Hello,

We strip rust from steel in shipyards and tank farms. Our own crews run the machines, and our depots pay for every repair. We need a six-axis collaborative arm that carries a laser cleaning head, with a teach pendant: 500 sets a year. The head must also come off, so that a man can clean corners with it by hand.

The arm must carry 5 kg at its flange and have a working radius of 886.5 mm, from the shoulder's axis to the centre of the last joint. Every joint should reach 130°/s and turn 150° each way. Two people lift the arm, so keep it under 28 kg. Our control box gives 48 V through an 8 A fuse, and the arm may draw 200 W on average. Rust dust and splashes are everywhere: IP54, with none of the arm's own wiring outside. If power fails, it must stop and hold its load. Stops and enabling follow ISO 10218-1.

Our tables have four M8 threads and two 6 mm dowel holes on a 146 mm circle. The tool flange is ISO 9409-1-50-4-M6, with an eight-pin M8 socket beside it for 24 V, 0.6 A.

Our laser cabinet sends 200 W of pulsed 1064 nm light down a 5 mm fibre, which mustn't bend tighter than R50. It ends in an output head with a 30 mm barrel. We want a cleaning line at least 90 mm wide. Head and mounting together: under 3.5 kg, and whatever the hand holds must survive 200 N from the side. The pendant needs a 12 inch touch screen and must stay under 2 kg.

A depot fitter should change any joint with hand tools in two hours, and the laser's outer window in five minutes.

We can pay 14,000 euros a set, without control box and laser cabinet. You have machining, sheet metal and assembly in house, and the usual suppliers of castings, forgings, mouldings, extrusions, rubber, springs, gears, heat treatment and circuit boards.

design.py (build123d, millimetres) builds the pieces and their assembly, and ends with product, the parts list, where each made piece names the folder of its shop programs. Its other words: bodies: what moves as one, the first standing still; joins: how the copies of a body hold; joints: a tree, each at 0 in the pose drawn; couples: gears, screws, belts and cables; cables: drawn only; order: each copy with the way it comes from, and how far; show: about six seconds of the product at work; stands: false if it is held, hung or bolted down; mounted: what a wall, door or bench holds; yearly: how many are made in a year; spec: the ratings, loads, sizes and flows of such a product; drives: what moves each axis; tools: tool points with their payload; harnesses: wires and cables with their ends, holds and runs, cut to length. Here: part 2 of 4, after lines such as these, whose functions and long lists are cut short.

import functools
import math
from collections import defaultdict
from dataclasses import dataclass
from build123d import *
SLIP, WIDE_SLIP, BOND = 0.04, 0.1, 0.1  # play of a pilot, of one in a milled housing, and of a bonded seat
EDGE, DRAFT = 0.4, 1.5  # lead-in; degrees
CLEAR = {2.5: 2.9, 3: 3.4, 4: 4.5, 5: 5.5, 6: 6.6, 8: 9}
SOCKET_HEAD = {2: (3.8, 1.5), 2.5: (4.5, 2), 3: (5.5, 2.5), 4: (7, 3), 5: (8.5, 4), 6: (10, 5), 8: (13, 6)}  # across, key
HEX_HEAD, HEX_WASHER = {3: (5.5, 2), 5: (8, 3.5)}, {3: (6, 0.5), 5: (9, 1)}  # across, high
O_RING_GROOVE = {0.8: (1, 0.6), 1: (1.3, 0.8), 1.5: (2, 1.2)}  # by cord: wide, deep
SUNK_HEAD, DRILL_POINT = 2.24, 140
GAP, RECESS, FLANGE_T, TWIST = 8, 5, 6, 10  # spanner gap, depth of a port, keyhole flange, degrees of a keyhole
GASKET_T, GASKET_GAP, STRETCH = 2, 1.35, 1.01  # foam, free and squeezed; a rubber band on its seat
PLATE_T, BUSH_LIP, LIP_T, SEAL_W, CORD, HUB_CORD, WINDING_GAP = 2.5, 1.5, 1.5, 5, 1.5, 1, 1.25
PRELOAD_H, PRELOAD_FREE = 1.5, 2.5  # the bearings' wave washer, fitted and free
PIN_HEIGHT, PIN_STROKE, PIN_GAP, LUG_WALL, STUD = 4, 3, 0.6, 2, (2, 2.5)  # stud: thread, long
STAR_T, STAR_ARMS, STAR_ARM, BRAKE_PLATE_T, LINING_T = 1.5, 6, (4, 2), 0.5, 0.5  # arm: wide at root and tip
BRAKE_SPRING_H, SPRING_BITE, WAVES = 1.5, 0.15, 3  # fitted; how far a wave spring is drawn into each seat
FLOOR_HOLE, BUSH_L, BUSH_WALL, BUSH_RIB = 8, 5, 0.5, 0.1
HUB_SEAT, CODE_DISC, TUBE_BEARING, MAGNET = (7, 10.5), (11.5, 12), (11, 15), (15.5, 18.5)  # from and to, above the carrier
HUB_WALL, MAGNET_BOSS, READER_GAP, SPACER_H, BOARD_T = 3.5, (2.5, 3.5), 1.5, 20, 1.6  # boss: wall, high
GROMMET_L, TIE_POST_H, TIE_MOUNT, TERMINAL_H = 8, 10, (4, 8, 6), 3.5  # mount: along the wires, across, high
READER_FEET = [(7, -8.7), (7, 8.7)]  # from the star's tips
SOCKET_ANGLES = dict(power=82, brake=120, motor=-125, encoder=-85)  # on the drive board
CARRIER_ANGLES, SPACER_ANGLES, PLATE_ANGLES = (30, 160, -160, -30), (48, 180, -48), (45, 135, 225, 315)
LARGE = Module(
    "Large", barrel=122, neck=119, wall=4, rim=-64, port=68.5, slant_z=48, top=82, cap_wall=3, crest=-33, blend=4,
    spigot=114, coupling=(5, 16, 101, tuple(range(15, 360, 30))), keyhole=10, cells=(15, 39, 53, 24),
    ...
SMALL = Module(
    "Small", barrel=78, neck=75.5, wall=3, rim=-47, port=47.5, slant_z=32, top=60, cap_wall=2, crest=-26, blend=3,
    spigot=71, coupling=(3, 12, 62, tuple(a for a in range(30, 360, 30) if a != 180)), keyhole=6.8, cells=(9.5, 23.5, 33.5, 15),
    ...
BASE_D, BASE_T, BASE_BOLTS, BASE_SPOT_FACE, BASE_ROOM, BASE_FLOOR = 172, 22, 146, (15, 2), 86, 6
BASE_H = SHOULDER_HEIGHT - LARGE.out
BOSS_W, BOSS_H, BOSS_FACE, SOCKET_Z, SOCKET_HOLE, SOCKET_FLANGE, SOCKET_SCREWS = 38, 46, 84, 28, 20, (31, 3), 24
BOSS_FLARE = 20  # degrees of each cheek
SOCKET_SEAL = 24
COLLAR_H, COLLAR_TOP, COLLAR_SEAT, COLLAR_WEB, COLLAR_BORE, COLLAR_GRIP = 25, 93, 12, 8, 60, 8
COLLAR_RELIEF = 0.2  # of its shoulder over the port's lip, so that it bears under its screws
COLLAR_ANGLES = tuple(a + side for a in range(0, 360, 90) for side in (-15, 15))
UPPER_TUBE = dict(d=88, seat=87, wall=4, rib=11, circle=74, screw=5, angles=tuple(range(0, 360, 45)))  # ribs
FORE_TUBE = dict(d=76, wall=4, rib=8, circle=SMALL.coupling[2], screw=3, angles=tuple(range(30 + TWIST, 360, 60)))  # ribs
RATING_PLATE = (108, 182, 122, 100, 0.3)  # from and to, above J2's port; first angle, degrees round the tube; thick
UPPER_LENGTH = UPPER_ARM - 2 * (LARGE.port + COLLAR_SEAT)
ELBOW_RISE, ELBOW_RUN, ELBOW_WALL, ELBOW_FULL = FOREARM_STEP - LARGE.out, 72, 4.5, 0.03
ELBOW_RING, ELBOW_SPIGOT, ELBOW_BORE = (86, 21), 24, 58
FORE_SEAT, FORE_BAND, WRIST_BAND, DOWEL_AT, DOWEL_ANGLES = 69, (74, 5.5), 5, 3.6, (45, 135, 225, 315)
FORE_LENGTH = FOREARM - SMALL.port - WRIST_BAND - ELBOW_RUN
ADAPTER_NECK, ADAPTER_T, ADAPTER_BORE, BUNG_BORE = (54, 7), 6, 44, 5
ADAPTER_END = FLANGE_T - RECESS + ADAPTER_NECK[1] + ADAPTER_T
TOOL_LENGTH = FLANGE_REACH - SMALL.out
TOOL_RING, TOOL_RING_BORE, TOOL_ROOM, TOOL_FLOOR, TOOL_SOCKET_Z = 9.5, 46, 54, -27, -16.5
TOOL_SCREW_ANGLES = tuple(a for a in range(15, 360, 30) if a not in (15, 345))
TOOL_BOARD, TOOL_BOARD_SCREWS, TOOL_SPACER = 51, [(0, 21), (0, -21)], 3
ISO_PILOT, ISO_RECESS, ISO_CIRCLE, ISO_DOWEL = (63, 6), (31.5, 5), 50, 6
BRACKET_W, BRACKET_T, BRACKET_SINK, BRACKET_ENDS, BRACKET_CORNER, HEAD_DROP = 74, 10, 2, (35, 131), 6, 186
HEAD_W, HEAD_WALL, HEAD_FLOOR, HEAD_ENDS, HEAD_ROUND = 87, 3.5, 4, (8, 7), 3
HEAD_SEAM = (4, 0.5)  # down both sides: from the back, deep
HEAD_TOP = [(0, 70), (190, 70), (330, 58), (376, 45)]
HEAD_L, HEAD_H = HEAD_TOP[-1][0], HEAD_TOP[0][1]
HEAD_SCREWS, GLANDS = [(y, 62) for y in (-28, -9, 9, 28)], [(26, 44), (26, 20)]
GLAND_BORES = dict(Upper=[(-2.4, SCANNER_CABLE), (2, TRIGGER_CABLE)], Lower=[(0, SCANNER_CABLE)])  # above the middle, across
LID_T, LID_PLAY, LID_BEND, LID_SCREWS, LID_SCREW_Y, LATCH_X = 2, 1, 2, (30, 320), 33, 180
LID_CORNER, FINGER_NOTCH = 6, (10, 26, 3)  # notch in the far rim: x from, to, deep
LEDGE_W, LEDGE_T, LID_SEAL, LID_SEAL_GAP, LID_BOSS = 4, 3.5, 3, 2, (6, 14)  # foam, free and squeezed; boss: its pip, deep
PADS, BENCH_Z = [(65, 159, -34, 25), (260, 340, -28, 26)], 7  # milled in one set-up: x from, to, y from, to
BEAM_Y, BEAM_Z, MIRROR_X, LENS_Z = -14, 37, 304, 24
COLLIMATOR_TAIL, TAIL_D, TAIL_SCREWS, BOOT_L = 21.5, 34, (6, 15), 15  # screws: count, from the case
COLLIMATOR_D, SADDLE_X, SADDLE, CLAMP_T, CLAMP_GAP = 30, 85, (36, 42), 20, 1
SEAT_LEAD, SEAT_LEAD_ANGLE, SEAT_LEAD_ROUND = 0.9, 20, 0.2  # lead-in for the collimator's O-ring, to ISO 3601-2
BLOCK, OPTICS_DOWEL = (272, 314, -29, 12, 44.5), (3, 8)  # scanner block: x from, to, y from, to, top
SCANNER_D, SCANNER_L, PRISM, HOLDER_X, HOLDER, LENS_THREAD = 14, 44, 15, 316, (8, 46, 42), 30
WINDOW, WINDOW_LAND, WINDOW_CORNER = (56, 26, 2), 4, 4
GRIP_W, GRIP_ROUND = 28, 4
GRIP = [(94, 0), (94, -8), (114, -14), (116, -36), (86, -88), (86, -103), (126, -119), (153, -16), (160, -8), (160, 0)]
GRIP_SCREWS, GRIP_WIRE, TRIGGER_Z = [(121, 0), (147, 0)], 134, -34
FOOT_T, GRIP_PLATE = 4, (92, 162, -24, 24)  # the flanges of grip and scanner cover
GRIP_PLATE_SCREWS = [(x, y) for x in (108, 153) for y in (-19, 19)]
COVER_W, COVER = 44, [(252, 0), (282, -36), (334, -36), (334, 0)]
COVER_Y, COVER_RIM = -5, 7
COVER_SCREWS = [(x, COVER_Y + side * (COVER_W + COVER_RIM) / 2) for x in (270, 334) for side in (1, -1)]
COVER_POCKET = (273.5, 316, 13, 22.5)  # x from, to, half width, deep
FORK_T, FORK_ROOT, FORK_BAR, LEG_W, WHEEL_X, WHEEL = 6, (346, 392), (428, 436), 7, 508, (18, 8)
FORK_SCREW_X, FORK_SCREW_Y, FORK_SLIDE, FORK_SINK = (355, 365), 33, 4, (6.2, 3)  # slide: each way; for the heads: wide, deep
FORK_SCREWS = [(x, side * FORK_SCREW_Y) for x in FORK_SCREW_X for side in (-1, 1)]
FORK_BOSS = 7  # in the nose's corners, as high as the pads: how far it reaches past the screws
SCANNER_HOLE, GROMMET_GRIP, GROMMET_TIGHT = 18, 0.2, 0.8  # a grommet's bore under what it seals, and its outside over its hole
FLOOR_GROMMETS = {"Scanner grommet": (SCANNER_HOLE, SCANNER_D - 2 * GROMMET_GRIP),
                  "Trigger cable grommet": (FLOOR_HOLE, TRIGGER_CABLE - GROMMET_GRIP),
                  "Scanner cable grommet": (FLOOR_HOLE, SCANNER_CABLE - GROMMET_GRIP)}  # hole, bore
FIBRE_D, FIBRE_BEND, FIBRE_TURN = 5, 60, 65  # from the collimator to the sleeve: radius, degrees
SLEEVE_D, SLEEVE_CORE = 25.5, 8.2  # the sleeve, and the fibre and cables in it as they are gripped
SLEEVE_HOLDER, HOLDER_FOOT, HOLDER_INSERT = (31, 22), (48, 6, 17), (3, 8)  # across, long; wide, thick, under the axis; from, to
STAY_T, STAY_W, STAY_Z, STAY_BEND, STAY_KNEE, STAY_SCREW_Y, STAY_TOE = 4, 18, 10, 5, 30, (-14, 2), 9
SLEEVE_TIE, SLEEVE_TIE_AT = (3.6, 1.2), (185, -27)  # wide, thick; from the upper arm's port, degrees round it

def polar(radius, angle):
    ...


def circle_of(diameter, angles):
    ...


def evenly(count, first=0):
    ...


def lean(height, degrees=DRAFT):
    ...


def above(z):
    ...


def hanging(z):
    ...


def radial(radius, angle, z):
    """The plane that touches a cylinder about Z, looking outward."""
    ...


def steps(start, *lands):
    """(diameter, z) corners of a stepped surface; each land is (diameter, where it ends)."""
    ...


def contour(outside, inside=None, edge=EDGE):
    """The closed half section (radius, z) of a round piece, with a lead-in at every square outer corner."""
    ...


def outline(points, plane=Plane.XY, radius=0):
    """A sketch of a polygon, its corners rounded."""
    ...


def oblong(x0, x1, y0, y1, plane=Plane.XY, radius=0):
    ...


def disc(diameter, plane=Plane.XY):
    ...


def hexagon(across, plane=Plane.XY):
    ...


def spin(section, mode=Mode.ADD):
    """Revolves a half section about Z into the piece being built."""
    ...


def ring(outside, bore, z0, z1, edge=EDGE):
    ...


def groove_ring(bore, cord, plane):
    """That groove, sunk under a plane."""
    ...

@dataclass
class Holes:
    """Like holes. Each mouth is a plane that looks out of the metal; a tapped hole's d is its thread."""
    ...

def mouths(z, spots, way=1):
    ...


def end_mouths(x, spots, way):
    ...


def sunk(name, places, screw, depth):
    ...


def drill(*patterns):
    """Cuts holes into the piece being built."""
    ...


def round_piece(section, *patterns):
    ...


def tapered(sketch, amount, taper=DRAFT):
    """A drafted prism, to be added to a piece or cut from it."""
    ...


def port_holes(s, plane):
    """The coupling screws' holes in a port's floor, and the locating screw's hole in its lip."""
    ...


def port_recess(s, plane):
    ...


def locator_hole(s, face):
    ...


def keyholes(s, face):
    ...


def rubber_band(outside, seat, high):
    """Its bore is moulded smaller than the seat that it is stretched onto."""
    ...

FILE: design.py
def make_lip_seal(shaft, outside, wide):
    """Its open side, toward the grease, is at z = 0"""
    k = min(1, (outside - shaft) / 8)
    inside = [(outside - 3 * k, 0), (outside - 3 * k, 0.7 * wide), (shaft + 3 * k, 0.7 * wide), (shaft + 2 * k, 0.2 * wide), (shaft, 0.2 * wide),
              (shaft, 0.4 * wide), (shaft + 1.5 * k, wide)]
    return round_piece(contour(steps(0, (outside, wide)), inside, 0))


def make_inner_seal(s):
    """Shuts the gap between the wave generator's bore and the wire tube."""
    return make_lip_seal(s.tube - SLIP, s.stub, s.inner_seal)


def make_o_ring(bore, cord=CORD):
    with BuildPart() as seal:
        Torus((bore + cord) / 2, cord / 2)
    return seal.part


def wave_spring(outside, bore, thick, waves, fitted):
    def rim(diameter, lift):
        rise = fitted + 2 * SPRING_BITE - thick
        return Edge.make_spline([Vector(*polar(diameter / 2, a), lift - SPRING_BITE + rise * math.sin(math.radians(waves * a / 2)) ** 2)
                                 for a in evenly(8 * waves)], periodic=True, parameters=list(range(8 * waves + 1)))

    rims = [rim(bore, 0), rim(bore, thick), rim(outside, thick), rim(outside, 0)]
    with BuildPart() as spring:
        add(Solid(Shell([Face.make_surface_from_curves(a, b) for a, b in zip(rims, [*rims[1:], rims[0]])])))
    return spring.part


def make_preload_washer(s):
    """It presses harder than the wave generator's thrust at rated torque, 107 N (large) or 19 N (small)"""
    return wave_spring(s.bearing[2] - 1, s.bearing[2] - 6, *s.preload[:2], PRELOAD_H)


def make_brake_spring(s):
    return wave_spring(s.star[1], s.journal + 0.4, s.spring[0], WAVES, BRAKE_SPRING_H)


def make_brake_lining(s):
    return round_piece(ring(s.star[1], s.journal + 0.5, 0, LINING_T, 0))


def make_circlip(s):
    groove, thick = s.clip
    with BuildPart() as clip:
        spin(ring(groove + 5, groove, 0, thick, 0))
        extrude(oblong(0, groove, -1, 1), thick, mode=Mode.SUBTRACT)
    return clip.part


def make_bore_clip(s):
    groove, thick = s.bore_clip
    with BuildPart() as clip:
        spin(ring(groove, groove - 4 * thick, 0, thick, 0))
        extrude(oblong(0, groove, -groove / 8, groove / 8), thick, mode=Mode.SUBTRACT)
    return clip.part


def make_motor_ring(s):
    """The code disc, with its track underneath"""
    return round_piece(ring(s.star[0] + 6, s.tube_bearing[2] + 4, *CODE_DISC, 0))


def make_output_ring(s):
    return round_piece(ring(s.magnet[0], s.tube + 2, *MAGNET, 0.2))


def make_bush(hole, length=BUSH_L):
    """Keeps wires off the edge of a hole, in which it holds by a rib."""
    return round_piece(contour([(hole - 0.4, -length), (hole + BUSH_RIB, 1.5 - length), *steps(1.5 - length, (hole, 0), (hole + 1.5, BUSH_LIP))],
                               steps(-length, (hole - 2 * BUSH_WALL, BUSH_LIP)), 0))


def make_lead_bush(s):
    return make_bush(s.lead_hole, s.deck - s.rear_bearing)


def rubber_grommet(hole, bore, length, tight=4 * BUSH_RIB):
    return round_piece(contour([(hole - 0.6, -length), *steps(1 - length, (hole + tight, 0), (hole + 3, BUSH_LIP))],
                               steps(-length, (bore, BUSH_LIP)), 0))


def make_grommet(s):
    """Slit down one side. On the bench it is laid round the bus wires and pushed into the wire tube, which squeezes it on them."""
    return rubber_grommet(s.tube - 2, s.bundle, GROMMET_L)


def tie_mount_place(s):
    """On the drive board, between its middle hole and the terminal."""
    return Rot(0, 0, SOCKET_ANGLES["power"]) * Pos(s.board_hole / 2 + 1 + TIE_MOUNT[0] / 2, 0, BOARD_T)


def make_tie_mount():
    """The wires pass beside its eye, level with the terminal's mouth"""
    long, wide, high = TIE_MOUNT
    with BuildPart() as mount:
        extrude(oblong(-long / 2, long / 2, -wide / 2, wide / 2), 0.5)
        extrude(oblong(-long / 2, long / 2, -wide / 2, 1.2 - wide / 2), high)
        extrude(oblong(0.7 - long / 2, long / 2 - 0.7, -wide, wide, above(0.5)), 1.5, mode=Mode.SUBTRACT)
    return mount.part


def foot_holes(feet):
    return Holes("feet", mouths(2.5, feet), CLEAR[2.5], 2.5, through=True)


def make_solenoid(s):
    """Stands on the carrier with its front at x = 0; +x is outward. At full stroke and 100 C the large one pulls 0.47 N against its
    spring's 0.2 N and a pin and plunger of 0.05 N; the small one 0.17 N against 0.07 N and 0.015 N"""
    (long, wide, high, apart), (foot, _) = s.solenoid, s.solenoid_feet[0]
    axis = Plane.YZ.shift_origin((0, 0, PIN_HEIGHT))
    with BuildPart() as solenoid:
        extrude(oblong(-wide / 2, wide / 2, -high / 2, high / 2, axis), long)
        extrude(oblong(-wide, wide, 1 - high / 2, high / 2 - 1, axis.offset(1)), long - 2, mode=Mode.SUBTRACT)
        extrude(oblong(0.8 - wide / 2, wide / 2 - 0.8, 1 - high / 2, high / 2 - 1, axis.offset(1), 2), long - 2)  # the coil in its open frame
        for side in (1, -1):
            extrude(oblong(foot - 3, foot + 3, side * (wide / 2 - 1), side * (apart / 2 + 2.8)), 2.5)
        extrude(disc(s.plunger[0] + 0.3, axis), s.plunger[1], mode=Mode.SUBTRACT)
        drill(foot_holes(s.solenoid_feet))
    return solenoid.part


def make_plunger(s):
    """Pulled home. Its stud is screwed into the brake pin's tail, at z = 0."""
    across, long = s.plunger
    return round_piece(contour(steps(-STUD[1], (STUD[0], 0), (across, EDGE + long)), edge=0.2))


def make_reader():
    """Its nose reaches over the star and under the code disc"""
    top = CODE_DISC[0] - READER_GAP
    with BuildPart() as reader:
        extrude(oblong(2, 10, -6, 6, radius=1), top)
        extrude(oblong(-1, 4, -3, 3, above(top), 1), -2.5)
        extrude(oblong(4, 10, -11.5, 11.5, radius=1), 2.5)
        drill(foot_holes(READER_FEET))
    return reader.part


def post_hole(length):
    return Holes("thread", mouths(length, [(0, 0)]), 3, 7, tapped=True)


def make_post(length):
    with BuildPart() as post:
        extrude(hexagon(5), length)
        extrude(disc(3), -5)
        drill(post_hole(length))
    return post.part


def board_notches(s):
    """Angle, the radius that it reaches in to, and width: for the cap posts, the bus wires and three leads."""
    return [*((a, s.posts[0] / 2 - 4, 8) for a in s.posts[2]), (0, s.board / 2 - 4, 12),
            *((SOCKET_ANGLES[lead], s.board / 2 - 3, width) for lead, width in (("brake", 6), ("encoder", 6), ("motor", 9)))]


def board_holes(s):
    return Holes("board screws", mouths(BOARD_T, circle_of(s.spacer_circle, SPACER_ANGLES)), 3.2, BOARD_T, through=True)


def drive_board_outline(s):
    with BuildSketch() as sketch:
        Circle(s.board / 2)
        Circle(s.board_hole / 2, mode=Mode.SUBTRACT)
        for angle, radius, width in board_notches(s):
            add(oblong(radius, s.board, -width / 2, width / 2, radius=2), rotation=angle, mode=Mode.SUBTRACT)
    return sketch.sketch


def make_drive_board(s):
    with BuildPart() as board:
        extrude(drive_board_outline(s), BOARD_T)
        drill(board_holes(s))
    return board.part


# ======== Screws
def make_screw(standard, d, length):
    head, key = SOCKET_HEAD[round(d * 2) / 2]
    length -= HEX_WASHER[d][1] if standard == "ISO10644" else 0  # a captive washer is part of the length
    shank = [(0, -length), (0.38 * d, -length), (d / 2, 0.12 * d - length)]
    with BuildPart() as screw:
        if standard == "ISO10644":
            (flats, high), (washer, thick) = HEX_HEAD[d], HEX_WASHER[d]
            spin([*shank, (d / 2, 0), (washer / 2, 0), (washer / 2, thick), (0, thick)])
            extrude(hexagon(flats, above(thick)), high)
            return screw.part
        crown = {"ISO4762": [(d / 2, 0), (head / 2, 0), (head / 2, 0.9 * d), (0.45 * head, d)],
                 "ISO10642": [(d / 2, d * (1 - SUNK_HEAD) / 2), (SUNK_HEAD * d / 2, 0)],
                 "ISO4026": [(d / 2, 0)]}.get(standard, [(d / 2, 0), (head / 2, 0), (head / 2, 0.4 * d), (0.3 * head, 0.8 * d)])
        top = crown[-1][1]
        spin([*shank, *crown, (0, top)])
        extrude(hexagon(key if standard == "ISO4762" else d / 2, above(top)), -d / 2, mode=Mode.SUBTRACT)
    return screw.part


# ======== Base
BASE_PORT = Plane(Pos(0, 0, BASE_H) * Rot(0, 0, 90))
BASE_SOCKET = Plane((0, -BOSS_FACE, SOCKET_Z), x_dir=(1, 0, 0), z_dir=(0, -1, 0))
SOCKET_SPOTS = [(x * SOCKET_SCREWS / 2, y * SOCKET_SCREWS / 2) for x in (-1, 1) for y in (-1, 1)]


def base_holes():
    socket = [Plane(BASE_SOCKET.location * m.location) for m in mouths(0, SOCKET_SPOTS)]
    return (Holes("table bolts", mouths(BASE_T, circle_of(BASE_BOLTS, evenly(4, 45))), CLEAR[8], BASE_T, through=True, counterbore=BASE_SPOT_FACE),
            Holes("table dowels", mouths(BASE_T, circle_of(BASE_BOLTS, (0, 180))), 6, BASE_T, through=True, reamed=True),
            Holes("socket", [BASE_SOCKET], SOCKET_HOLE, BOSS_FACE - BASE_ROOM / 2 + 4, through=True),
            Holes("socket screws", socket, 3, 7, tapped=True),
            *port_holes(LARGE, BASE_PORT))


def base_casting(stock=0):
    """Stock lies under the foot, on the port and before the socket's boss."""
    hub, top, room = LARGE.neck / 2, BASE_H + stock, BASE_ROOM / 2
    with BuildPart() as base:
        spin([(0, -stock), (BASE_D / 2 + lean(stock), -stock), (BASE_D / 2 - lean(BASE_T), BASE_T), (hub + lean(BASE_H - BASE_T), BASE_T),
              (hub - lean(stock), top), (0, top)])
        fillet(base.edges().filter_by(GeomType.CIRCLE).filter_by_position(Axis.Z, BASE_T - 1, BASE_T + 1), 3)
        add(base_boss(stock))
        spin([(0, BASE_FLOOR), (room - 4, BASE_FLOOR), (room - 1, BASE_FLOOR + 3), (room, BASE_H - RECESS + stock), (0, BASE_H - RECESS + stock)],
             Mode.SUBTRACT)
        mouth = LARGE.spigot / 2 - stock
        spin([(0, top - RECESS), (mouth - 0.5, top - RECESS), (mouth, top), (0, top)], Mode.SUBTRACT)
    return base.part


def base_boss(stock):
    """Its cheeks flare toward the hub."""
    front, back = BOSS_FACE + 3, LARGE.neck / 2 - 16
    cheek = [(BOSS_W / 2 + lean(stock) + lean(BOSS_FACE - y, BOSS_FLARE), -y) for y in (front, back)]
    with BuildPart() as boss:
        add(tapered(outline([*cheek, *((-x, y) for x, y in cheek[::-1])], above(-stock)), BOSS_H + stock))
        fillet(boss.edges().group_by(Axis.Z)[-1].filter_by(Axis.X, reverse=True), 4)
    return boss.part


def make_base():
    with BuildPart() as base:
        add(base_casting())
        split(bisect_by=BASE_SOCKET, keep=Keep.BOTTOM)
        add(port_recess(LARGE, BASE_PORT), mode=Mode.SUBTRACT)
        add(groove_ring(SOCKET_SEAL, CORD, BASE_SOCKET), mode=Mode.SUBTRACT)
        drill(*base_holes())
    return base.part


def socket_holes():
    return Holes("socket screws", mouths(SOCKET_FLANGE[1], SOCKET_SPOTS), CLEAR[3], SOCKET_FLANGE[1], through=True)


def make_base_socket():
    """M23 flange receptacle."""
    side, thick = SOCKET_FLANGE
    with BuildPart() as socket:
        extrude(oblong(-side / 2, side / 2, -side / 2, side / 2, radius=3), thick)
        spin(contour(steps(-10, (SOCKET_HOLE - 0.4, 0), (23, 18))))
        drill(socket_holes())
    return socket.part


def make_base_plug():
    """M23 cable plug: coupling nut, shell with spanner flats, and cable clamp with its two screws."""
    with BuildPart() as plug:
        spin(contour([(27, 0), (27, 17), (23, 18), (22, 36), (17, 42), (17, 45), (20, 46), (20, 54), (14, 56)]))
        extrude(hexagon(26, above(4)), 10)
        extrude(oblong(-12, 12, -4, 4, above(47), 2), 6)
        for side in (1, -1):
            extrude(oblong(-8, 8, side * 9.5, side * 12, above(31)), 9, mode=Mode.SUBTRACT)
            seat = Plane((side * 9.5, 4, 50), x_dir=(1, 0, 0), z_dir=(0, 1, 0))
            extrude(disc(5.4, seat), 7, mode=Mode.SUBTRACT)
            extrude(disc(4.6, seat.offset(2)), -4)
            extrude(oblong(-3, 3, -0.4, 0.4, seat.offset(2)), -0.9, mode=Mode.SUBTRACT)
        extrude(disc(23), 11, mode=Mode.SUBTRACT)
    return plug.part


# ======== Upper arm
def collar_section():
    d = LARGE.neck
    return contour([*steps(-RECESS, (LARGE.spigot - WIDE_SLIP, COLLAR_RELIEF), (d, 4)), (d - 3, 8), (COLLAR_TOP + 2, COLLAR_H - 4), (COLLAR_TOP, COLLAR_H)],
                   steps(-RECESS, (UPPER_TUBE["circle"] + 12, COLLAR_SEAT - COLLAR_WEB), (COLLAR_BORE, COLLAR_SEAT),
                         (UPPER_TUBE["seat"] + 2 * BOND, COLLAR_H)))


def collar_holes():
    deep = COLLAR_H + RECESS
    return (Holes("port screws", mouths(COLLAR_H, circle_of(LARGE.coupling[2], COLLAR_ANGLES)), CLEAR[5], deep, through=True,
                  counterbore=(9, deep - COLLAR_GRIP)),
            Holes("tube screws", mouths(COLLAR_SEAT - COLLAR_WEB, rib_spots(UPPER_TUBE), -1), CLEAR[5], COLLAR_WEB, through=True),
            locator_hole(LARGE, -RECESS))


def make_collar():
    return round_piece(collar_section(), *collar_holes())


def rib_spots(tube):
    return circle_of(tube["circle"], tube["angles"])


def tube_profile(tube):
    """An extruded tube with a rib inside for each screw."""
    with BuildSketch() as profile:
        Circle(tube["d"] / 2)
        Circle(tube["d"] / 2 - tube["wall"], mode=Mode.SUBTRACT)
        for angle in tube["angles"]:
            with Locations(Rot(0, 0, angle) * Pos(tube["circle"] / 2 + 5, 0)):
                SlotCenterToCenter(10, tube["rib"])
        Circle(tube["d"] / 2, mode=Mode.INTERSECT)
    return profile.sketch


def upper_tube_holes():
    return tuple(Holes("collar screws", mouths(z, rib_spots(UPPER_TUBE), way), 5, 14, tapped=True) for z, way in ((0, -1), (UPPER_LENGTH, 1)))


def upper_tube_section():
    """What the lathe leaves: a seat for the collar on each end."""
    seat, long = UPPER_TUBE["seat"], COLLAR_H - COLLAR_SEAT + 0.5
    return contour(steps(0, (seat, long), (UPPER_TUBE["d"] + 2, UPPER_LENGTH - long), (seat, UPPER_LENGTH)))


def make_upper_tube():
    with BuildPart() as tube:
        extrude(tube_profile(UPPER_TUBE), UPPER_LENGTH)
        spin(upper_tube_section(), Mode.INTERSECT)
        drill(*upper_tube_holes())
    return tube.part


def make_rating_plate():
    low, high, first, span, thick = RATING_PLATE
    with BuildPart() as plate:
        revolve(oblong(UPPER_TUBE["d"] / 2, UPPER_TUBE["d"] / 2 + thick, low, high, Plane.XZ.rotated((0, 0, first))), Axis.Z, span)
        fillet(plate.edges().sort_by(SortBy.LENGTH)[:4], 2)
    return plate.part


def make_sleeve_tie():
    """A cable tie round the tube and the laser's sleeve, which lies along +x."""
    wide, thick = SLEEVE_TIE
    tube, apart = UPPER_TUBE["d"] / 2, (UPPER_TUBE["d"] + SLEEVE_D) / 2
    leaves = math.degrees(math.acos((tube - SLEEVE_D / 2) / apart))
    with BuildPart() as tie:
        with BuildSketch():
            for grown, mode in ((thick, Mode.ADD), (0, Mode.SUBTRACT)):
                (x0, y0), (x1, y1) = polar(tube + grown, leaves), polar(SLEEVE_D / 2 + grown, leaves)
                with BuildLine():
                    ThreePointArc((x0, y0), (-tube - grown, 0), (x0, -y0))
                    Line((x0, -y0), (apart + x1, -y1))
                    ThreePointArc((apart + x1, -y1), (apart + SLEEVE_D / 2 + grown, 0), (apart + x1, y1))
                    Line((apart + x1, y1), (x0, y0))
                make_face(mode=mode)
        extrude(amount=wide / 2, both=True)
        extrude(oblong(-wide / 2 - 1, wide / 2 + 1, -3, 3, radial(tube + thick / 2, -leaves - 20, 0)), 4)
    return tie.part


# ======== Forearm. The elbow's origin is where J3 crosses the tube's axis, +x toward the wrist, +z toward J3
ELBOW_PORT = Plane(Pos(0, 0, ELBOW_RISE) * Rot(0, 0, -90))
ELBOW_END = Plane((ELBOW_RUN, 0, 0), x_dir=(0, 0, -1), z_dir=(1, 0, 0))


@functools.cache
def elbow_bend(wall=0):
    """Round sections that fan through a quarter turn and narrow from the port to the tube."""
    big, small, sections = LARGE.neck / 2, FORE_TUBE["d"] / 2, []
    for turn in range(0, 91, 15):
        c, s = polar(1, turn)
        full = 1 + ELBOW_FULL * (2 * s * c) ** 2
        inner = Vector(ELBOW_RUN - (ELBOW_RUN - big) * c, 0, ELBOW_RISE - (ELBOW_RISE - small) * s)
        outer = Vector(ELBOW_RUN - (ELBOW_RUN + big) * c * full, 0, ELBOW_RISE - (ELBOW_RISE + small) * s * full)
        across = inner - outer
        sections.append(disc(across.length - 2 * wall, Plane((inner + outer) / 2, x_dir=-across, z_dir=across.cross(Vector(0, -1, 0)))))
    with BuildPart() as bend:
        loft(sections)
    return bend.part


@functools.cache
def elbow_room(prints=1):
    """The cored way, which leaves a ring of metal for the coupling screws"""
    bore, deep = ELBOW_RING
    with BuildPart() as room:
        add(elbow_bend(ELBOW_WALL))
        split(bisect_by=above(ELBOW_RISE - deep), keep=Keep.BOTTOM)
        split(bisect_by=ELBOW_END.offset(-6), keep=Keep.BOTTOM)
        extrude(disc(bore, above(ELBOW_RISE - deep - 1)), deep + 1 + prints)
        extrude(disc(ELBOW_BORE, ELBOW_END.offset(-20)), 20 + ELBOW_SPIGOT + prints)
    return room.part


def elbow_holes():
    pins = [Plane(ELBOW_END.location * radial(FORE_SEAT / 2, a, DOWEL_AT).location) for a in DOWEL_ANGLES]
    return (Holes("tube screws", pins, 3, 6.5, through=True, tapped=True), *port_holes(LARGE, ELBOW_PORT))


def make_elbow():
    seat = (FORE_SEAT - BOND) / 2
    with BuildPart() as elbow:
        add(elbow_bend())
        add(ELBOW_END.location * round_piece([(0, 0), (seat, 0), (seat, ELBOW_SPIGOT - EDGE), (seat - EDGE, ELBOW_SPIGOT), (0, ELBOW_SPIGOT)]))
        add(elbow_room(), mode=Mode.SUBTRACT)
        add(port_recess(LARGE, ELBOW_PORT), mode=Mode.SUBTRACT)
        drill(*elbow_holes())
    return elbow.part


def fore_tube_holes():
    """The tube runs from the wrist (z = 0) to the elbow, whose set screws stand in its plain holes as pins."""
    return (Holes("adapter screws", mouths(ADAPTER_END - WRIST_BAND, rib_spots(FORE_TUBE), -1), 3, 8, tapped=True),
            Holes("elbow screws", [radial(FORE_BAND[0] / 2, a, FORE_LENGTH - DOWEL_AT) for a in DOWEL_ANGLES], 3.1, 3, through=True))


def fore_tube_section():
    """What the lathe leaves: a seat in each end, and the rebate for the elbow's band."""
    return contour(steps(0, (FORE_TUBE["d"] + 2, FORE_LENGTH - FORE_BAND[1]), (FORE_BAND[0], FORE_LENGTH)),
                   steps(0, (FORE_SEAT, ADAPTER_END - WRIST_BAND), (FORE_TUBE["circle"] - FORE_TUBE["rib"] - 2, FORE_LENGTH - ELBOW_SPIGOT - 1),
                         (FORE_SEAT, FORE_LENGTH)))


def make_fore_tube():
    with BuildPart() as tube:
        extrude(tube_profile(FORE_TUBE), FORE_LENGTH)
        spin(fore_tube_section(), Mode.INTERSECT)
        drill(*fore_tube_holes())
    return tube.part


def adapter_section():
    return contour(steps(-RECESS, (SMALL.spigot - WIDE_SLIP, FLANGE_T - RECESS + 1), (FORE_SEAT - BOND, ADAPTER_END)),
                   steps(-RECESS, (ADAPTER_BORE, ADAPTER_END)))


def adapter_groove():
    """The spanner gap: diameter, from, to."""
    return ADAPTER_NECK[0], FLANGE_T - RECESS, ADAPTER_END - ADAPTER_T


def adapter_holes():
    """The tube's screws are driven through the keyholes."""
    return (Holes("tube screws", mouths(ADAPTER_END - ADAPTER_T, rib_spots(FORE_TUBE), -1), CLEAR[3], ADAPTER_T, through=True),
            locator_hole(SMALL, -RECESS))


def make_wrist_adapter():
    with BuildPart() as adapter:
        spin(adapter_section())
        spin(ring(SMALL.neck, *adapter_groove(), 0), Mode.SUBTRACT)
        extrude(keyholes(SMALL, -RECESS), FLANGE_T, mode=Mode.SUBTRACT)
        drill(*adapter_holes())
    return adapter.part


def make_bung():
    """Slit like a joint's grommet, it grips the forearm's wires in the wrist adapter"""
    return round_piece(ring(ADAPTER_BORE + 4 * BUSH_RIB, BUNG_BORE, ADAPTER_END - GROMMET_L - 1, ADAPTER_END - 1, 1))


def make_elbow_band():
    return rubber_band(FORE_TUBE["d"], *FORE_BAND)


def make_wrist_band():
    return rubber_band(FORE_TUBE["d"], SMALL.spigot, WRIST_BAND)


# ======== Tool end: its port looks up from z = 0
def tool_ring_section():
    end = -TOOL_RING - 1.5
    return contour(steps(end, (TOOL_ROOM - SLIP, -TOOL_RING), (SMALL.neck, 0)), steps(end, (TOOL_RING_BORE, -RECESS), (SMALL.spigot, 0)))


def tool_screw_spots():
    return circle_of(SMALL.coupling[2], TOOL_SCREW_ANGLES)


def tool_ring_holes():
    coupling, locator = port_holes(SMALL, Plane.XY)
    floor = TOOL_RING - RECESS
    return (sunk("body screws", mouths(-RECESS, tool_screw_spots()), 2.5, floor),
            Holes(coupling.name, coupling.mouths, 3, floor, through=True, tapped=True), locator)


def make_tool_ring():
    return round_piece(tool_ring_section(), *tool_ring_holes())


def tool_body_section():
    face = -TOOL_LENGTH
    return contour([(0, face + ISO_RECESS[1]), (ISO_RECESS[0], face + ISO_RECESS[1]), (ISO_RECESS[0], face),
                    *steps(face, (ISO_PILOT[0] - SLIP, face + ISO_PILOT[1]), (SMALL.neck, -TOOL_RING))],
                   [(0, TOOL_FLOOR), *steps(TOOL_FLOOR, (TOOL_ROOM, -TOOL_RING))])


def tool_body_holes():
    return (Holes("tool screws", mouths(-TOOL_LENGTH, circle_of(ISO_CIRCLE, evenly(4, 45)), -1), 6, 8.5, tapped=True),
            Holes("tool dowel", mouths(-TOOL_LENGTH, circle_of(ISO_CIRCLE, [0]), -1), ISO_DOWEL, 7, reamed=True),
            Holes("ring screws", mouths(-TOOL_RING, tool_screw_spots()), 2.5, 6.5, tapped=True),
            Holes("coupling screw tips", mouths(-TOOL_RING, circle_of(*SMALL.coupling[2:])), CLEAR[3], 2.5),
            Holes("board screws", mouths(TOOL_FLOOR, TOOL_BOARD_SCREWS), 2.5, 6.5, tapped=True),
            Holes("socket", [radial(SMALL.neck / 2, 0, TOOL_SOCKET_Z)], 8, 11.5, through=True, tapped=True, counterbore=(12, 1)))


def make_tool_body():
    return round_piece(tool_body_section(), *tool_body_holes())


def tool_board_holes():
    return Holes("board screws", mouths(BOARD_T, TOOL_BOARD_SCREWS), 2.7, BOARD_T, through=True)


def make_tool_board():
    with BuildPart() as board:
        extrude(disc(TOOL_BOARD), BOARD_T)
        drill(tool_board_holes())
    return board.part


def make_tool_spacer():
    return round_piece(ring(5, 2.7, 0, TOOL_SPACER, 0))


def make_tool_socket():
    """M8 panel socket."""
    return round_piece(contour(steps(-8, (8, 0), (11, 2), (8, 9))))


def make_socket_cap():
    with BuildPart() as cap:
        spin(contour(steps(0, (11, 10)), edge=0.8))
        extrude(disc(8), 8, mode=Mode.SUBTRACT)
        with BuildSketch():
            with PolarLocations(5.7, 18):
                Rectangle(0.8, 0.8, rotation=45)
        extrude(amount=10, mode=Mode.SUBTRACT)
    return cap.part


def make_dowel(across, long):
    return round_piece(contour(steps(0, (across, long))))

# ======== Laser head
BRACKET_PLACE = Plane((BRACKET_SINK - BRACKET_T, 0, HEAD_DROP), x_dir=(0, 0, 1), z_dir=(-1, 0, 0)).location  # in the head; z = 0 on the flange


def bracket_outline():
    (top, foot), half, corner = BRACKET_ENDS, BRACKET_W / 2, BRACKET_CORNER
    return outline([(-foot, -half), (top - corner, -half), (top, corner - half), (top, half - corner), (top - corner, half), (-foot, half)],
                   above(BRACKET_SINK - BRACKET_T), 2)


def bracket_holes():
    floor, middle = BRACKET_T - BRACKET_SINK, BRACKET_SINK - BRACKET_T / 2
    edges = [Plane((x, side * BRACKET_W / 2, middle), x_dir=(1, 0, 0), z_dir=(0, side, 0)) for x in (24, -112) for side in (1, -1)]
    return (Holes("flange screws", mouths(-floor, circle_of(ISO_CIRCLE, evenly(4, 45)), -1), CLEAR[6], floor, through=True, counterbore=(11, 1)),
            Holes("dowel", mouths(0, circle_of(ISO_CIRCLE, [0])), ISO_DOWEL, floor, through=True, reamed=True),
            Holes("head screws", mouths(BRACKET_SINK, [(z - HEAD_DROP, y) for y, z in HEAD_SCREWS]), CLEAR[5], BRACKET_T, through=True),
            Holes("accessory holes", edges, 4, 7, tapped=True))


def make_bracket():
    """Seats on the pilot of an ISO 9409-1-50-4-M6 flange."""
    with BuildPart() as bracket:
        extrude(bracket_outline(), BRACKET_T)
        pilot = ISO_PILOT[0] / 2
        spin([(0, 0), (pilot, 0), (pilot, BRACKET_SINK - EDGE), (pilot + EDGE, BRACKET_SINK), (0, BRACKET_SINK)], Mode.SUBTRACT)
        drill(*bracket_holes())
    return bracket.part


def roof(x, y=0, drop=0):
    """The plane of the head's top above x, lowered by drop."""
    (x0, z0), (x1, z1) = next(pair for pair in zip(HEAD_TOP, HEAD_TOP[1:]) if x <= pair[1][0])
    along = Vector(x1 - x0, 0, z1 - z0)
    return Plane(Vector(x0, y, z0) + along * ((x - x0) / (x1 - x0)), x_dir=along, z_dir=along.cross(Vector(0, 1, 0))).offset(-drop)


def under_roof(drop=0, reach=60):
    """All that lies under the head's top."""
    with BuildPart() as space:
        extrude(oblong(-reach, HEAD_L + reach, -HEAD_W / 2 - reach, HEAD_W / 2 + reach, above(-reach)), HEAD_H + reach + 1)
        for x, _ in HEAD_TOP[1:]:
            split(bisect_by=roof(x, drop=drop), keep=Keep.BOTTOM)
    return space.part


def case_section(x, top, inset=0):
    """The sides have a degree of draft"""
    foot, eave = (HEAD_W / 2 - inset + lean(HEAD_H - z, 1) for z in (0, top))
    return outline([(-foot, 0), (foot, 0), (eave, top), (-eave, top)], Plane.YZ.offset(x), HEAD_ROUND)


def case_skin(stock=0):
    """Stock lengthens both ends."""
    (x0, z0), *middle, (x1, z1) = HEAD_TOP
    fall = (middle[-1][1] - z1) / (x1 - middle[-1][0])
    at, deep = HEAD_SEAM
    seam = (at - deep, z0), (at, z0, deep), (at + deep, z0)
    with BuildPart() as skin:
        loft([case_section(*station) for station in ((x0 - stock, z0), *seam, *middle, (x1 + stock, z1 - fall * stock))], ruled=True)
    return skin.part


def rebate_plan(inset, plane):
    half, x0, x1 = HEAD_W / 2 - HEAD_WALL - inset, HEAD_ENDS[0] - LEDGE_W + inset, HEAD_L - HEAD_ENDS[1] + LEDGE_W - inset
    return oblong(x0, x1, -half, half, plane, LID_CORNER + LID_PLAY - inset)


def pad_plan(pad, z):
    return oblong(*pad, above(z), 8)


@functools.cache
def case_room(stock=0):
    """Cored, so that a ledge for the lid's seal runs round under the rebate; stock lies on the pads"""
    ledge, high = LID_T + LID_SEAL_GAP, HEAD_H + 1 - HEAD_FLOOR
    half, floor = HEAD_W / 2 - HEAD_WALL + lean(high, 1), above(HEAD_FLOOR)
    with BuildPart() as rebate:
        extrude(rebate_plan(0, floor), high)
        add(under_roof(ledge), mode=Mode.SUBTRACT)
    with BuildPart() as room:
        add(tapered(oblong(HEAD_ENDS[0] - 0.1, HEAD_L - HEAD_ENDS[1] + 0.1, -half, half, floor, 4), high, 1))
        add(under_roof(ledge + LEDGE_T), mode=Mode.INTERSECT)
        extrude(rebate_plan(LEDGE_W, floor), high)
        add(rebate.part)
        add(lid_bosses(), mode=Mode.SUBTRACT)
        add([tapered(pad_plan(pad, HEAD_FLOOR), BENCH_Z + stock - HEAD_FLOOR) for pad in PADS], mode=Mode.SUBTRACT)
        for side in (1, -1):
            boss = FORK_SCREW_X[0] - FORK_BOSS, HEAD_L + FORK_BOSS, side * (FORK_SCREW_Y - FORK_BOSS), side * HEAD_W
            add(tapered(pad_plan(boss, HEAD_FLOOR), BENCH_Z - HEAD_FLOOR), mode=Mode.SUBTRACT)
    return room.part


def lid_bosses():
    """The lid is drawn down on their pips, which sets the seal's squeeze"""
    pip, deep = LID_BOSS
    with BuildPart() as bosses:
        for x in LID_SCREWS:
            for side in (1, -1):
                extrude(oblong(x - 6, x + 6, side * (LID_SCREW_Y - pip / 2 - 0.5), side * HEAD_W / 1.8, radius=4), HEAD_H)
        add(under_roof(LID_T + LID_SEAL_GAP), mode=Mode.INTERSECT)
        add(under_roof(deep), mode=Mode.SUBTRACT)
        for mouth in lid_mouths(LID_T):
            extrude(disc(pip - 0.2, mouth), -LID_SEAL_GAP - 1)
    return bosses.part


def finger_notch():
    """Lays the lid's edge bare."""
    x0, x1, deep = FINGER_NOTCH
    return tapered(oblong(x0, x1, HEAD_W / 2 - HEAD_WALL - 1, HEAD_W, hanging(HEAD_H + 1)), deep + 1, 15)


LATCH_PLANE = Plane(Pos(LATCH_X, HEAD_W / 2, HEAD_H) * Rot(0, 0, 180) * Rot(89, 0, 0))  # on the drafted side wall, y up
LATCH_SPOTS = [(-6, -13), (6, -13)]
WINDOW_SCREWS, NOSE = [(y, LENS_Z) for y in (-33, 33)], end_mouths(HEAD_L, [(0, LENS_Z)], 1)[0]


def window_outline(grown=0, plane=Plane.XY):
    x, y = (size / 2 + grown for size in WINDOW[:2])
    return oblong(-x, x, -y, y, plane, WINDOW_CORNER)


def window_cuts():
    """The slot for the beam, and the seat of glass and gasket, each with its depth"""
    return (window_outline(-WINDOW_LAND, NOSE), HEAD_ENDS[1] + 2), (window_outline(0.3, NOSE), WINDOW[2] + GASKET_GAP)


def case_holes():
    back, nose = HEAD_ENDS[0] + 2, HEAD_ENDS[1] + 2
    latch = [Plane(LATCH_PLANE.location * m.location) for m in mouths(0, LATCH_SPOTS)]
    return dict(
        back=(Holes("bracket screws", end_mouths(0, HEAD_SCREWS, -1), 5, back, through=True, tapped=True),
              Holes("glands", end_mouths(0, GLANDS, -1), 12, back, through=True, tapped=True),
              Holes("stay screws", end_mouths(0, [(y, STAY_Z) for y in STAY_SCREW_Y], -1), 4, back, through=True, tapped=True)),
        beam=(collimator_way(),),
        nose=(Holes("retainer screws", end_mouths(HEAD_L, WINDOW_SCREWS, 1), 3, nose, through=True, tapped=True),),
        pads=(Holes("optics dowels", mouths(BENCH_Z, SADDLE_DOWELS + BLOCK_DOWELS), OPTICS_DOWEL[0], BENCH_Z, through=True, reamed=True),),
        floor=(sunk("optics screws", mouths(0, SADDLE_FEET + BLOCK_FEET + HOLDER_FEET, -1), 4, BENCH_Z),
               Holes("grip screws", mouths(0, GRIP_PLATE_SCREWS, -1), 4, BENCH_Z, through=True, tapped=True),
               Holes("cover screws", mouths(0, COVER_SCREWS, -1), 3, BENCH_Z, through=True, tapped=True),
               Holes("fork screws", mouths(0, FORK_SCREWS, -1), 3, BENCH_Z, through=True, tapped=True),
               *floor_ways(0, -1)),
        jig=(Holes("lid screws", lid_mouths(LID_T), 3, 8, tapped=True),
             Holes("latch screws", latch, 2.5, HEAD_WALL + 0.5, through=True, tapped=True)))


def collimator_way():
    """The collimator's shoulder shuts an O-ring into the counterbore"""
    wide, deep = O_RING_GROOVE[CORD]
    return Holes("collimator", end_mouths(0, [(BEAM_Y, BEAM_Z)], -1), COLLIMATOR_D + 0.4, HEAD_ENDS[0] + 2, through=True,
                 counterbore=(COLLIMATOR_D + 2 * deep, wide))


def seat_lead_in():
    """Eases the O-ring into the counterbore: (radius, z) at its mouth and at its throat"""
    radius = collimator_way().counterbore[0] / 2
    return (radius + lean(SEAT_LEAD, SEAT_LEAD_ANGLE), 0), (radius, -SEAT_LEAD)


def seat_mouth():
    """What that lead-in, with both its edges rounded, takes from the wall."""
    (mouth, throat), (across, deep) = seat_lead_in(), collimator_way().counterbore
    with BuildPart() as space:
        with BuildSketch(Plane.XZ) as section:
            Polygon((0, -deep), (across / 2, -deep), throat, mouth, (TAIL_D / 2, 0), (TAIL_D / 2, 1), (0, 1), align=None)
            fillet([section.vertices().sort_by_distance(corner)[0] for corner in (mouth, throat)], SEAT_LEAD_ROUND)
        revolve(axis=Axis.Z)
    return space.part


def floor_ways(z, way):
    """For the second scanner, the trigger's cable and the scanner's; a grommet seals each against the dust of the work"""
    return (Holes("scanner", mouths(z, [(MIRROR_X, 0)], way), SCANNER_HOLE, BENCH_Z, through=True),
            Holes("wire ways", mouths(z, [(GRIP_WIRE, 0), SCANNER_WAY], way), FLOOR_HOLE, BENCH_Z, through=True))


def make_floor_grommet(name):
    return rubber_grommet(*FLOOR_GROMMETS[name], BENCH_Z, GROMMET_TIGHT)


def make_head_case():
    with BuildPart() as case:
        add(case_skin())
        add(case_room(), mode=Mode.SUBTRACT)
        add(finger_notch(), mode=Mode.SUBTRACT)
        for sketch, depth in window_cuts():
            extrude(sketch, -depth, mode=Mode.SUBTRACT)
        for side in case_holes().values():
            drill(*side)
        add(collimator_way().mouths[0].location * seat_mouth(), mode=Mode.SUBTRACT, clean=False)
    return case.part


LID_SPAN = (HEAD_ENDS[0] - LEDGE_W + LID_PLAY, HEAD_L - HEAD_ENDS[1] + LEDGE_W - LID_PLAY)
LID_W = HEAD_W - 2 * HEAD_WALL - 2 * LID_PLAY


def lid_mouths(drop=0):
    return [roof(x, side * LID_SCREW_Y, drop) for x in LID_SCREWS for side in (1, -1)]


def lid_holes():
    return Holes("lid screws", lid_mouths(), CLEAR[3], LID_T, through=True)


def make_head_lid():
    kinks = [x for x, _ in HEAD_TOP[1:-1]]
    with BuildPart() as lid:
        add(under_roof())
        fillet([e for e in lid.edges().filter_by(Axis.Y) if round(e.center().X) in kinks], LID_BEND + LID_T)
        add(lid_underside(), mode=Mode.SUBTRACT)
        extrude(oblong(LID_SPAN[0], 2 * HEAD_L, -LID_W / 2, LID_W / 2), HEAD_H, mode=Mode.INTERSECT)
        tip = roof(LID_SPAN[1])
        split(bisect_by=Plane(tip.origin, z_dir=tip.x_dir), keep=Keep.BOTTOM)
        fillet([e for e in lid.edges() if abs(e.length - LID_T) < 0.01], LID_CORNER)
        drill(lid_holes())
    return lid.part


def lid_underside():
    with BuildPart() as space:
        add(under_roof(LID_T))
        fillet(space.edges().filter_by(Axis.Y).filter_by_position(Axis.X, 1, HEAD_L), LID_BEND)
    return space.part


def make_lid_seal():
    """A foam strip under the lid's edge. The ledge squeezes it by a third, and it lifts the lid when the screws are out"""
    with BuildPart() as seal:
        extrude(rebate_plan(LID_PLAY, Plane.XY), HEAD_H)
        extrude(rebate_plan(LID_PLAY + LID_SEAL, Plane.XY), HEAD_H, mode=Mode.SUBTRACT)
        add(under_roof(LID_T), mode=Mode.INTERSECT)
        add(under_roof(LID_T + LID_SEAL), mode=Mode.SUBTRACT)
    return seal.part


def latch_holes():
    return Holes("latch screws", mouths(2, LATCH_SPOTS), CLEAR[2.5], 2, through=True)


def make_latch():
    """Its hook lies over the lid's edge; lever and hook are one piece, shut"""
    with BuildPart() as latch:
        extrude(oblong(-10, 10, -17, -4, radius=2), 2)
        extrude(outline([(-9, 0), (-9, 3.5), (-3, 3.5), (1.4, 1.2), (1.4, -9), (0.2, -9), (0.05, 0)], Plane.YZ), 3, both=True)
        drill(latch_holes())
    return latch.part


SADDLE_SCREWS = [(SADDLE_X + x, BEAM_Y + y) for x in (-12, 12) for y in (-18, 18)]
SADDLE_FEET, BLOCK_FEET = [(SADDLE_X + x, BEAM_Y) for x in (-10, 10)], [(279, -22), (290, 4)]
SADDLE_DOWELS, BLOCK_DOWELS = [(SADDLE_X + side * 13, BEAM_Y + side * 14) for side in (1, -1)], [(279, -11), (308, -22)]
HOLDER_FEET = [(HOLDER_X + HOLDER[0] / 2, y) for y in (-18.5, 18.5)]
SCANNER_WAY = (278, 2.5)


def feet_holes(spots):
    return Holes("feet", mouths(BENCH_Z, spots, -1), 4, 10.5, tapped=True)


def dowel_holes(spots):
    across, long = OPTICS_DOWEL
    return Holes("dowels", mouths(BENCH_Z, spots, -1), across, long / 2 + 0.5, reamed=True)


def saddle_plan(z):
    return oblong(SADDLE_X - SADDLE[0] / 2, SADDLE_X + SADDLE[0] / 2, BEAM_Y - SADDLE[1] / 2, BEAM_Y + SADDLE[1] / 2, above(z))


def saddle_holes():
    return feet_holes(SADDLE_FEET), dowel_holes(SADDLE_DOWELS), Holes("clamp screws", mouths(BEAM_Z, SADDLE_SCREWS), 3, 8, tapped=True)


def clamp_holes():
    return Holes("clamp screws", mouths(BEAM_Z + CLAMP_T, SADDLE_SCREWS), CLEAR[3], CLAMP_T - CLAMP_GAP, through=True)


def cradle(z0, z1, *patterns):
    with BuildPart() as half:
        extrude(saddle_plan(z0), z1 - z0)
        extrude(disc(COLLIMATOR_D, end_mouths(0, [(BEAM_Y, BEAM_Z)], 1)[0]), HEAD_L, mode=Mode.SUBTRACT)
        drill(*patterns)
    return half.part


def make_saddle():
    return cradle(BENCH_Z, BEAM_Z, *saddle_holes())


def make_clamp():
    return cradle(BEAM_Z + CLAMP_GAP, BEAM_Z + CLAMP_T, clamp_holes())


# The prism folds the beam down onto the first mirror, which sends it across to the second; that one sweeps it through the lens.
CHAMBER_X, CHAMBER_Z, BEAM_SHELF = MIRROR_X - 9, LENS_Z - 8, BEAM_Z - 3.5


def block_holes():
    x0, _, y0, y1, _ = BLOCK
    side = lambda x, y, z: [Plane((x, y, z), x_dir=(1, 0, 0), z_dir=(0, y, 0))]
    return dict(
        under=(feet_holes(BLOCK_FEET), dowel_holes(BLOCK_DOWELS),
               Holes("second scanner", mouths(BENCH_Z, [(MIRROR_X, 0)], -1), SCANNER_D, CHAMBER_Z - BENCH_Z, through=True, reamed=True)),
        back=(Holes("first scanner", end_mouths(x0, [(BEAM_Y, LENS_Z)], -1), SCANNER_D, CHAMBER_X - x0 + 4, through=True, reamed=True),),
        jig=(Holes("first set screw", side(x0 + 14, y0, LENS_Z), 3, BEAM_Y - y0 - SCANNER_D / 2 + 0.5, through=True, tapped=True),
             Holes("second set screw", side(MIRROR_X, y1, BENCH_Z + 4.5), 3, y1 - SCANNER_D / 2 + 0.5, through=True, tapped=True)))


def block_plan():
    """One corner is left free for the second scanner's cable."""
    (x0, x1, y0, y1, _), (x, y) = BLOCK, SCANNER_WAY
    return outline([(x0, y0), (x1, y0), (x1, y1), (x + 8, y1), (x + 8, y - 7), (x0, y - 7)], above(BENCH_Z), 5.2)


def block_steps():
    """The beam's way and the mirrors' chamber, which leave a cheek that the prism is cemented to."""
    cheek = BEAM_Y - PRISM / 2
    return oblong(0, HEAD_L, cheek, HEAD_W, above(BEAM_SHELF)), oblong(CHAMBER_X, HEAD_L, cheek, HEAD_W, above(CHAMBER_Z), 4.2)


def make_scanner_block():
    with BuildPart() as block:
        extrude(block_plan(), BLOCK[4] - BENCH_Z)
        for floor in block_steps():
            extrude(floor, HEAD_H, mode=Mode.SUBTRACT)
        for side in block_holes().values():
            drill(*side)
    return block.part


def holder_outline():
    _, width, top = HOLDER
    return oblong(-width / 2, width / 2, BENCH_Z, top, Plane.YZ.offset(HOLDER_X), 1)


def holder_holes():
    return Holes("lens thread", end_mouths(HOLDER_X + HOLDER[0], [(0, LENS_Z)], 1), LENS_THREAD, HOLDER[0], through=True,
                 tapped=True), feet_holes(HOLDER_FEET)


def make_lens_holder():
    with BuildPart() as holder:
        extrude(holder_outline(), HOLDER[0])
        drill(*holder_holes())
    return holder.part


def make_collimator():
    """The fibre's output head with its isolator; the beam leaves along -z. Small sunk screws stand round its tail."""
    count, z = TAIL_SCREWS
    with BuildPart() as collimator:
        spin(contour(steps(-112, (COLLIMATOR_D, 0), (TAIL_D, COLLIMATOR_TAIL))))
        for seat in (radial(TAIL_D / 2, angle, z) for angle in evenly(count, 30)):
            extrude(disc(4.4, seat), -1.5, mode=Mode.SUBTRACT)
            extrude(disc(3.8, seat.offset(-0.2)), -1.5)
            extrude(hexagon(1.5, seat), -1.2, mode=Mode.SUBTRACT)
    return collimator.part


def make_fibre_boot():
    """Its bell mouth keeps the fibre from bending on less than ten diameters"""
    throat, least = FIBRE_D / 2 + 0.5, 10 * FIBRE_D
    bell = lambda z: (throat + least - math.sqrt(least ** 2 - z ** 2), z)
    with BuildPart() as boot:
        spin(contour(steps(0, (32, BOOT_L)), edge=1))
        with BuildSketch(Plane.XZ):
            with BuildLine():
                ThreePointArc(bell(0), bell(BOOT_L / 2), bell(BOOT_L))
                Polyline(bell(BOOT_L), (0, BOOT_L), (0, 0), bell(0))
            make_face()
        revolve(axis=Axis.Z, mode=Mode.SUBTRACT)
    return boot.part


# The fibre turns away from J6 as it leaves the collimator, so that it and the sleeve's mouth lie outside all that J5's cap sweeps.
# z runs along the sleeve, and y is the head's.
SLEEVE_MOUTH = Pos(-COLLIMATOR_TAIL, BEAM_Y, BEAM_Z - FIBRE_BEND) * Rot(0, -90 - FIBRE_TURN, 0) * Pos(FIBRE_BEND, 0, 0)


def sleeve_holder_mouths(above_stay):
    (wide, _, under), long = HOLDER_FOOT, SLEEVE_HOLDER[1]
    return [Plane((side * (wide / 2 - 4.5), above_stay - under, long / 2), x_dir=(1, 0, 0), z_dir=(0, 1, 0)) for side in (1, -1)]


def sleeve_holder_holes():
    return Holes("holder screws", sleeve_holder_mouths(HOLDER_FOOT[1]), CLEAR[4], HOLDER_FOOT[1], through=True)


def make_sleeve_holder():
    """Snaps shut on a ring on the sleeve's ribs, which swivels in it, and with its rubber insert on the fibre and cables. These lie
    loose in the sleeve, so that their twist spreads over the metres to the cabinet. Drawn shut as one piece"""
    (across, long), (wide, thick, under), (grip, seat) = SLEEVE_HOLDER, HOLDER_FOOT, HOLDER_INSERT
    with BuildPart() as holder:
        extrude(oblong(-wide / 2, wide / 2, -under, thick - under, radius=1), long)
        extrude(disc(across), long)
        spin(contour([(SLEEVE_CORE + 3, 0), *steps(grip, (SLEEVE_CORE, seat), (SLEEVE_D, long))], edge=0), Mode.SUBTRACT)
        drill(sleeve_holder_holes())
    return holder.part


STAY_FACE = Plane.XZ.offset(HOLDER_FOOT[2] - BEAM_Y)  # that the holder stands on; it looks into the metal


def stay_outline():
    """The leg, from the end of its bend to the pad under the holder."""
    (wide, _, _), long, start = HOLDER_FOOT, SLEEVE_HOLDER[1], -STAY_T - STAY_BEND
    pad = [(SLEEVE_MOUTH * Pos(side * wide / 2, 0, z)).position for side, z in ((1, 0), (1, long), (-1, long))]
    top, low = STAY_Z + STAY_W / 2, STAY_Z - STAY_W / 2
    with BuildSketch(STAY_FACE) as leg:
        add(outline([(start, top), (-STAY_KNEE, top), *((p.X, p.Z) for p in pad), (-STAY_KNEE, low), (start, low)]))
        fillet([v for v in leg.vertices() if v.X < start - 1], 4)
    return leg.sketch


def stay_holes():
    return (Holes("case screws", end_mouths(-STAY_T, [(y, STAY_Z) for y in STAY_SCREW_Y], -1), CLEAR[4], STAY_T, through=True),
            Holes("holder screws", [Plane(SLEEVE_MOUTH * m.location) for m in sleeve_holder_mouths(0)], 4, STAY_T, through=True, tapped=True))


def make_sleeve_stay():
    """Takes the sleeve's pull to the case, past the fibre: 50 N from the side give 100 MPa"""
    face = STAY_FACE.origin.Y
    with BuildPart() as stay:
        with BuildSketch(above(STAY_Z - STAY_W / 2)):
            with Locations((-STAY_T - STAY_BEND, face + STAY_BEND)):
                Circle(STAY_BEND + STAY_T)
                Circle(STAY_BEND, mode=Mode.SUBTRACT)
                Rectangle(STAY_W, STAY_W, align=(Align.MIN, Align.MAX), mode=Mode.INTERSECT)
            add(oblong(-STAY_T, 0, face + STAY_BEND, STAY_TOE))
        extrude(amount=STAY_W)
        extrude(stay_outline(), STAY_T)
        drill(*stay_holes())
    return stay.part


def make_scanner():
    """Galvanometer with its mirror, which stands at the origin and swings 10 degrees each way; one piece"""
    with BuildPart() as scanner:
        spin(contour(steps(-SCANNER_L, (SCANNER_D - SLIP, -9), (3, -4))))
        Box(1.2, 9, 11)
    return scanner.part


def make_prism():
    """Folds the beam from +x into -z"""
    half = PRISM / 2
    with BuildPart() as prism:
        extrude(outline([(half, half), (half, -half), (-half, half)], Plane.XZ), half, both=True)
    return prism.part


def make_field_lens():
    return round_piece(contour(steps(-8, (LENS_THREAD, 0), (LENS_THREAD + 3, 16))))


def make_window():
    with BuildPart() as window:
        extrude(window_outline(), WINDOW[2])
    return window.part


def make_window_gasket():
    with BuildPart() as gasket:
        extrude(window_outline(), GASKET_T)
        extrude(window_outline(-WINDOW_LAND), GASKET_T, mode=Mode.SUBTRACT)
    return gasket.part


def retainer_holes():
    return Holes("retainer screws", mouths(LID_T, [(y, 0) for y, _ in WINDOW_SCREWS]), CLEAR[3], LID_T, through=True)


def make_window_retainer():
    with BuildPart() as retainer:
        extrude(oblong(-38, 38, -17, 17, radius=8), LID_T)
        extrude(window_outline(1 - WINDOW_LAND), LID_T, mode=Mode.SUBTRACT)
        drill(retainer_holes())
    return retainer.part


def make_gland(level):
    """Its seal has a bore for each cable."""
    with BuildPart() as gland:
        spin(contour([*steps(-7, (12, 0), (17, 2.5), (14, 11)), (10, 13)]))
        extrude(hexagon(15, above(4)), 6)
        for rise, bore in GLAND_BORES[level]:
            extrude(disc(bore, Plane((0, -rise, 0))), 13, both=True, mode=Mode.SUBTRACT)
    return gland.part


def trigger_plane():
    (x0, z0), (x1, z1) = GRIP[6], GRIP[7]
    along = Vector(x1 - x0, 0, z1 - z0)
    return Plane(Vector(x0, 0, z0) + along * ((TRIGGER_Z - z0) / (z1 - z0)), x_dir=(0, 1, 0), z_dir=Vector(0, 1, 0).cross(along))


def grip_holes():
    return (Holes("plate screws", mouths(-FOOT_T, GRIP_SCREWS), 4, 13.5, tapped=True),
            Holes("wire way", mouths(-FOOT_T, [(GRIP_WIRE, 0)]), FLOOR_HOLE, 26),
            Holes("trigger", [trigger_plane()], 12, 22, tapped=True))


def grip_plate_holes():
    return (Holes("case screws", mouths(-FOOT_T, GRIP_PLATE_SCREWS, -1), CLEAR[4], FOOT_T, through=True),
            Holes("wire way", mouths(0, [(GRIP_WIRE, 0)]), FLOOR_HOLE + 1, FOOT_T, through=True),
            sunk("grip screws", mouths(0, GRIP_SCREWS), 4, FOOT_T))


def make_grip_plate():
    with BuildPart() as plate:
        extrude(oblong(*GRIP_PLATE, radius=4), -FOOT_T)
        drill(*grip_plate_holes())
    return plate.part


def grip_outline():
    """Runs on past its plate by more than twice the radius of its edges, and is cut off there."""
    return outline([(x, z or 2 * GRIP_ROUND + 2) for x, z in GRIP], Plane.XZ.offset(-GRIP_W / 2), 6.5)


def make_grip():
    with BuildPart() as grip:
        extrude(grip_outline(), GRIP_W)
        fillet(grip.edges().filter_by(Axis.Y, reverse=True), GRIP_ROUND)
        split(bisect_by=above(-FOOT_T), keep=Keep.BOTTOM)
        drill(*grip_holes())
    return grip.part


def make_trigger():
    """The button lies sunk in a guard ring"""
    with BuildPart() as trigger:
        spin(contour(steps(-8, (12, 0), (15, 3))))
        extrude(disc(12, above(3)), -1.8, mode=Mode.SUBTRACT)
        extrude(disc(9), 1.8)
    return trigger.part


def cover_holes():
    return Holes("cover screws", mouths(-FOOT_T, COVER_SCREWS, -1), CLEAR[3], FOOT_T, through=True)


def cover_side():
    """Over its flange."""
    return outline([(x + COVER_RIM * (x == COVER[-1][0]), z) for x, z in COVER], Plane.XZ.offset(-COVER_Y))


def cover_plan():
    return oblong(COVER[0][0], COVER[-1][0], COVER_Y - COVER_W / 2, COVER_Y + COVER_W / 2, above(-FOOT_T))


def cover_pocket():
    x0, x1, half, depth = COVER_POCKET
    return oblong(x0, x1, -half, half, above(-depth), 6)


def make_scanner_cover():
    """The block under the nose, which houses the tail of the second scanner."""
    with BuildPart() as cover:
        extrude(cover_side(), COVER_W / 2 + COVER_RIM, both=True)
        split(bisect_by=above(-FOOT_T))
        extrude(outline(COVER, Plane.XZ.offset(-COVER_Y)), COVER_W / 2, both=True)
        extrude(cover_pocket(), COVER_POCKET[3], mode=Mode.SUBTRACT)
        drill(cover_holes())
    return cover.part


def axle_holes():
    axles = [Plane((WHEEL_X, side * HEAD_W / 2, -FORK_T / 2), x_dir=(1, 0, 0), z_dir=(0, side, 0)) for side in (-1, 1)]
    return Holes("axles", axles, 3, LEG_W, through=True, tapped=True)


def fork_slots(width):
    first, second = FORK_SCREW_X
    with BuildSketch(above(-FORK_T)) as slots:
        with Locations([((first + second) / 2, side * FORK_SCREW_Y) for side in (1, -1)]):
            SlotCenterToCenter(second - first + 2 * FORK_SLIDE, width)
    return slots.sketch


def fork_outline():
    half, inside = HEAD_W / 2, HEAD_W / 2 - LEG_W
    with BuildSketch() as sketch:
        add(oblong(FORK_ROOT[0], WHEEL_X + 5, -half, half, radius=2))
        for x0, x1 in ((FORK_ROOT[1], FORK_BAR[0]), (FORK_BAR[1], WHEEL_X + 20)):
            add(oblong(x0, x1, -inside, inside, radius=3), mode=Mode.SUBTRACT)
    return sketch.sketch
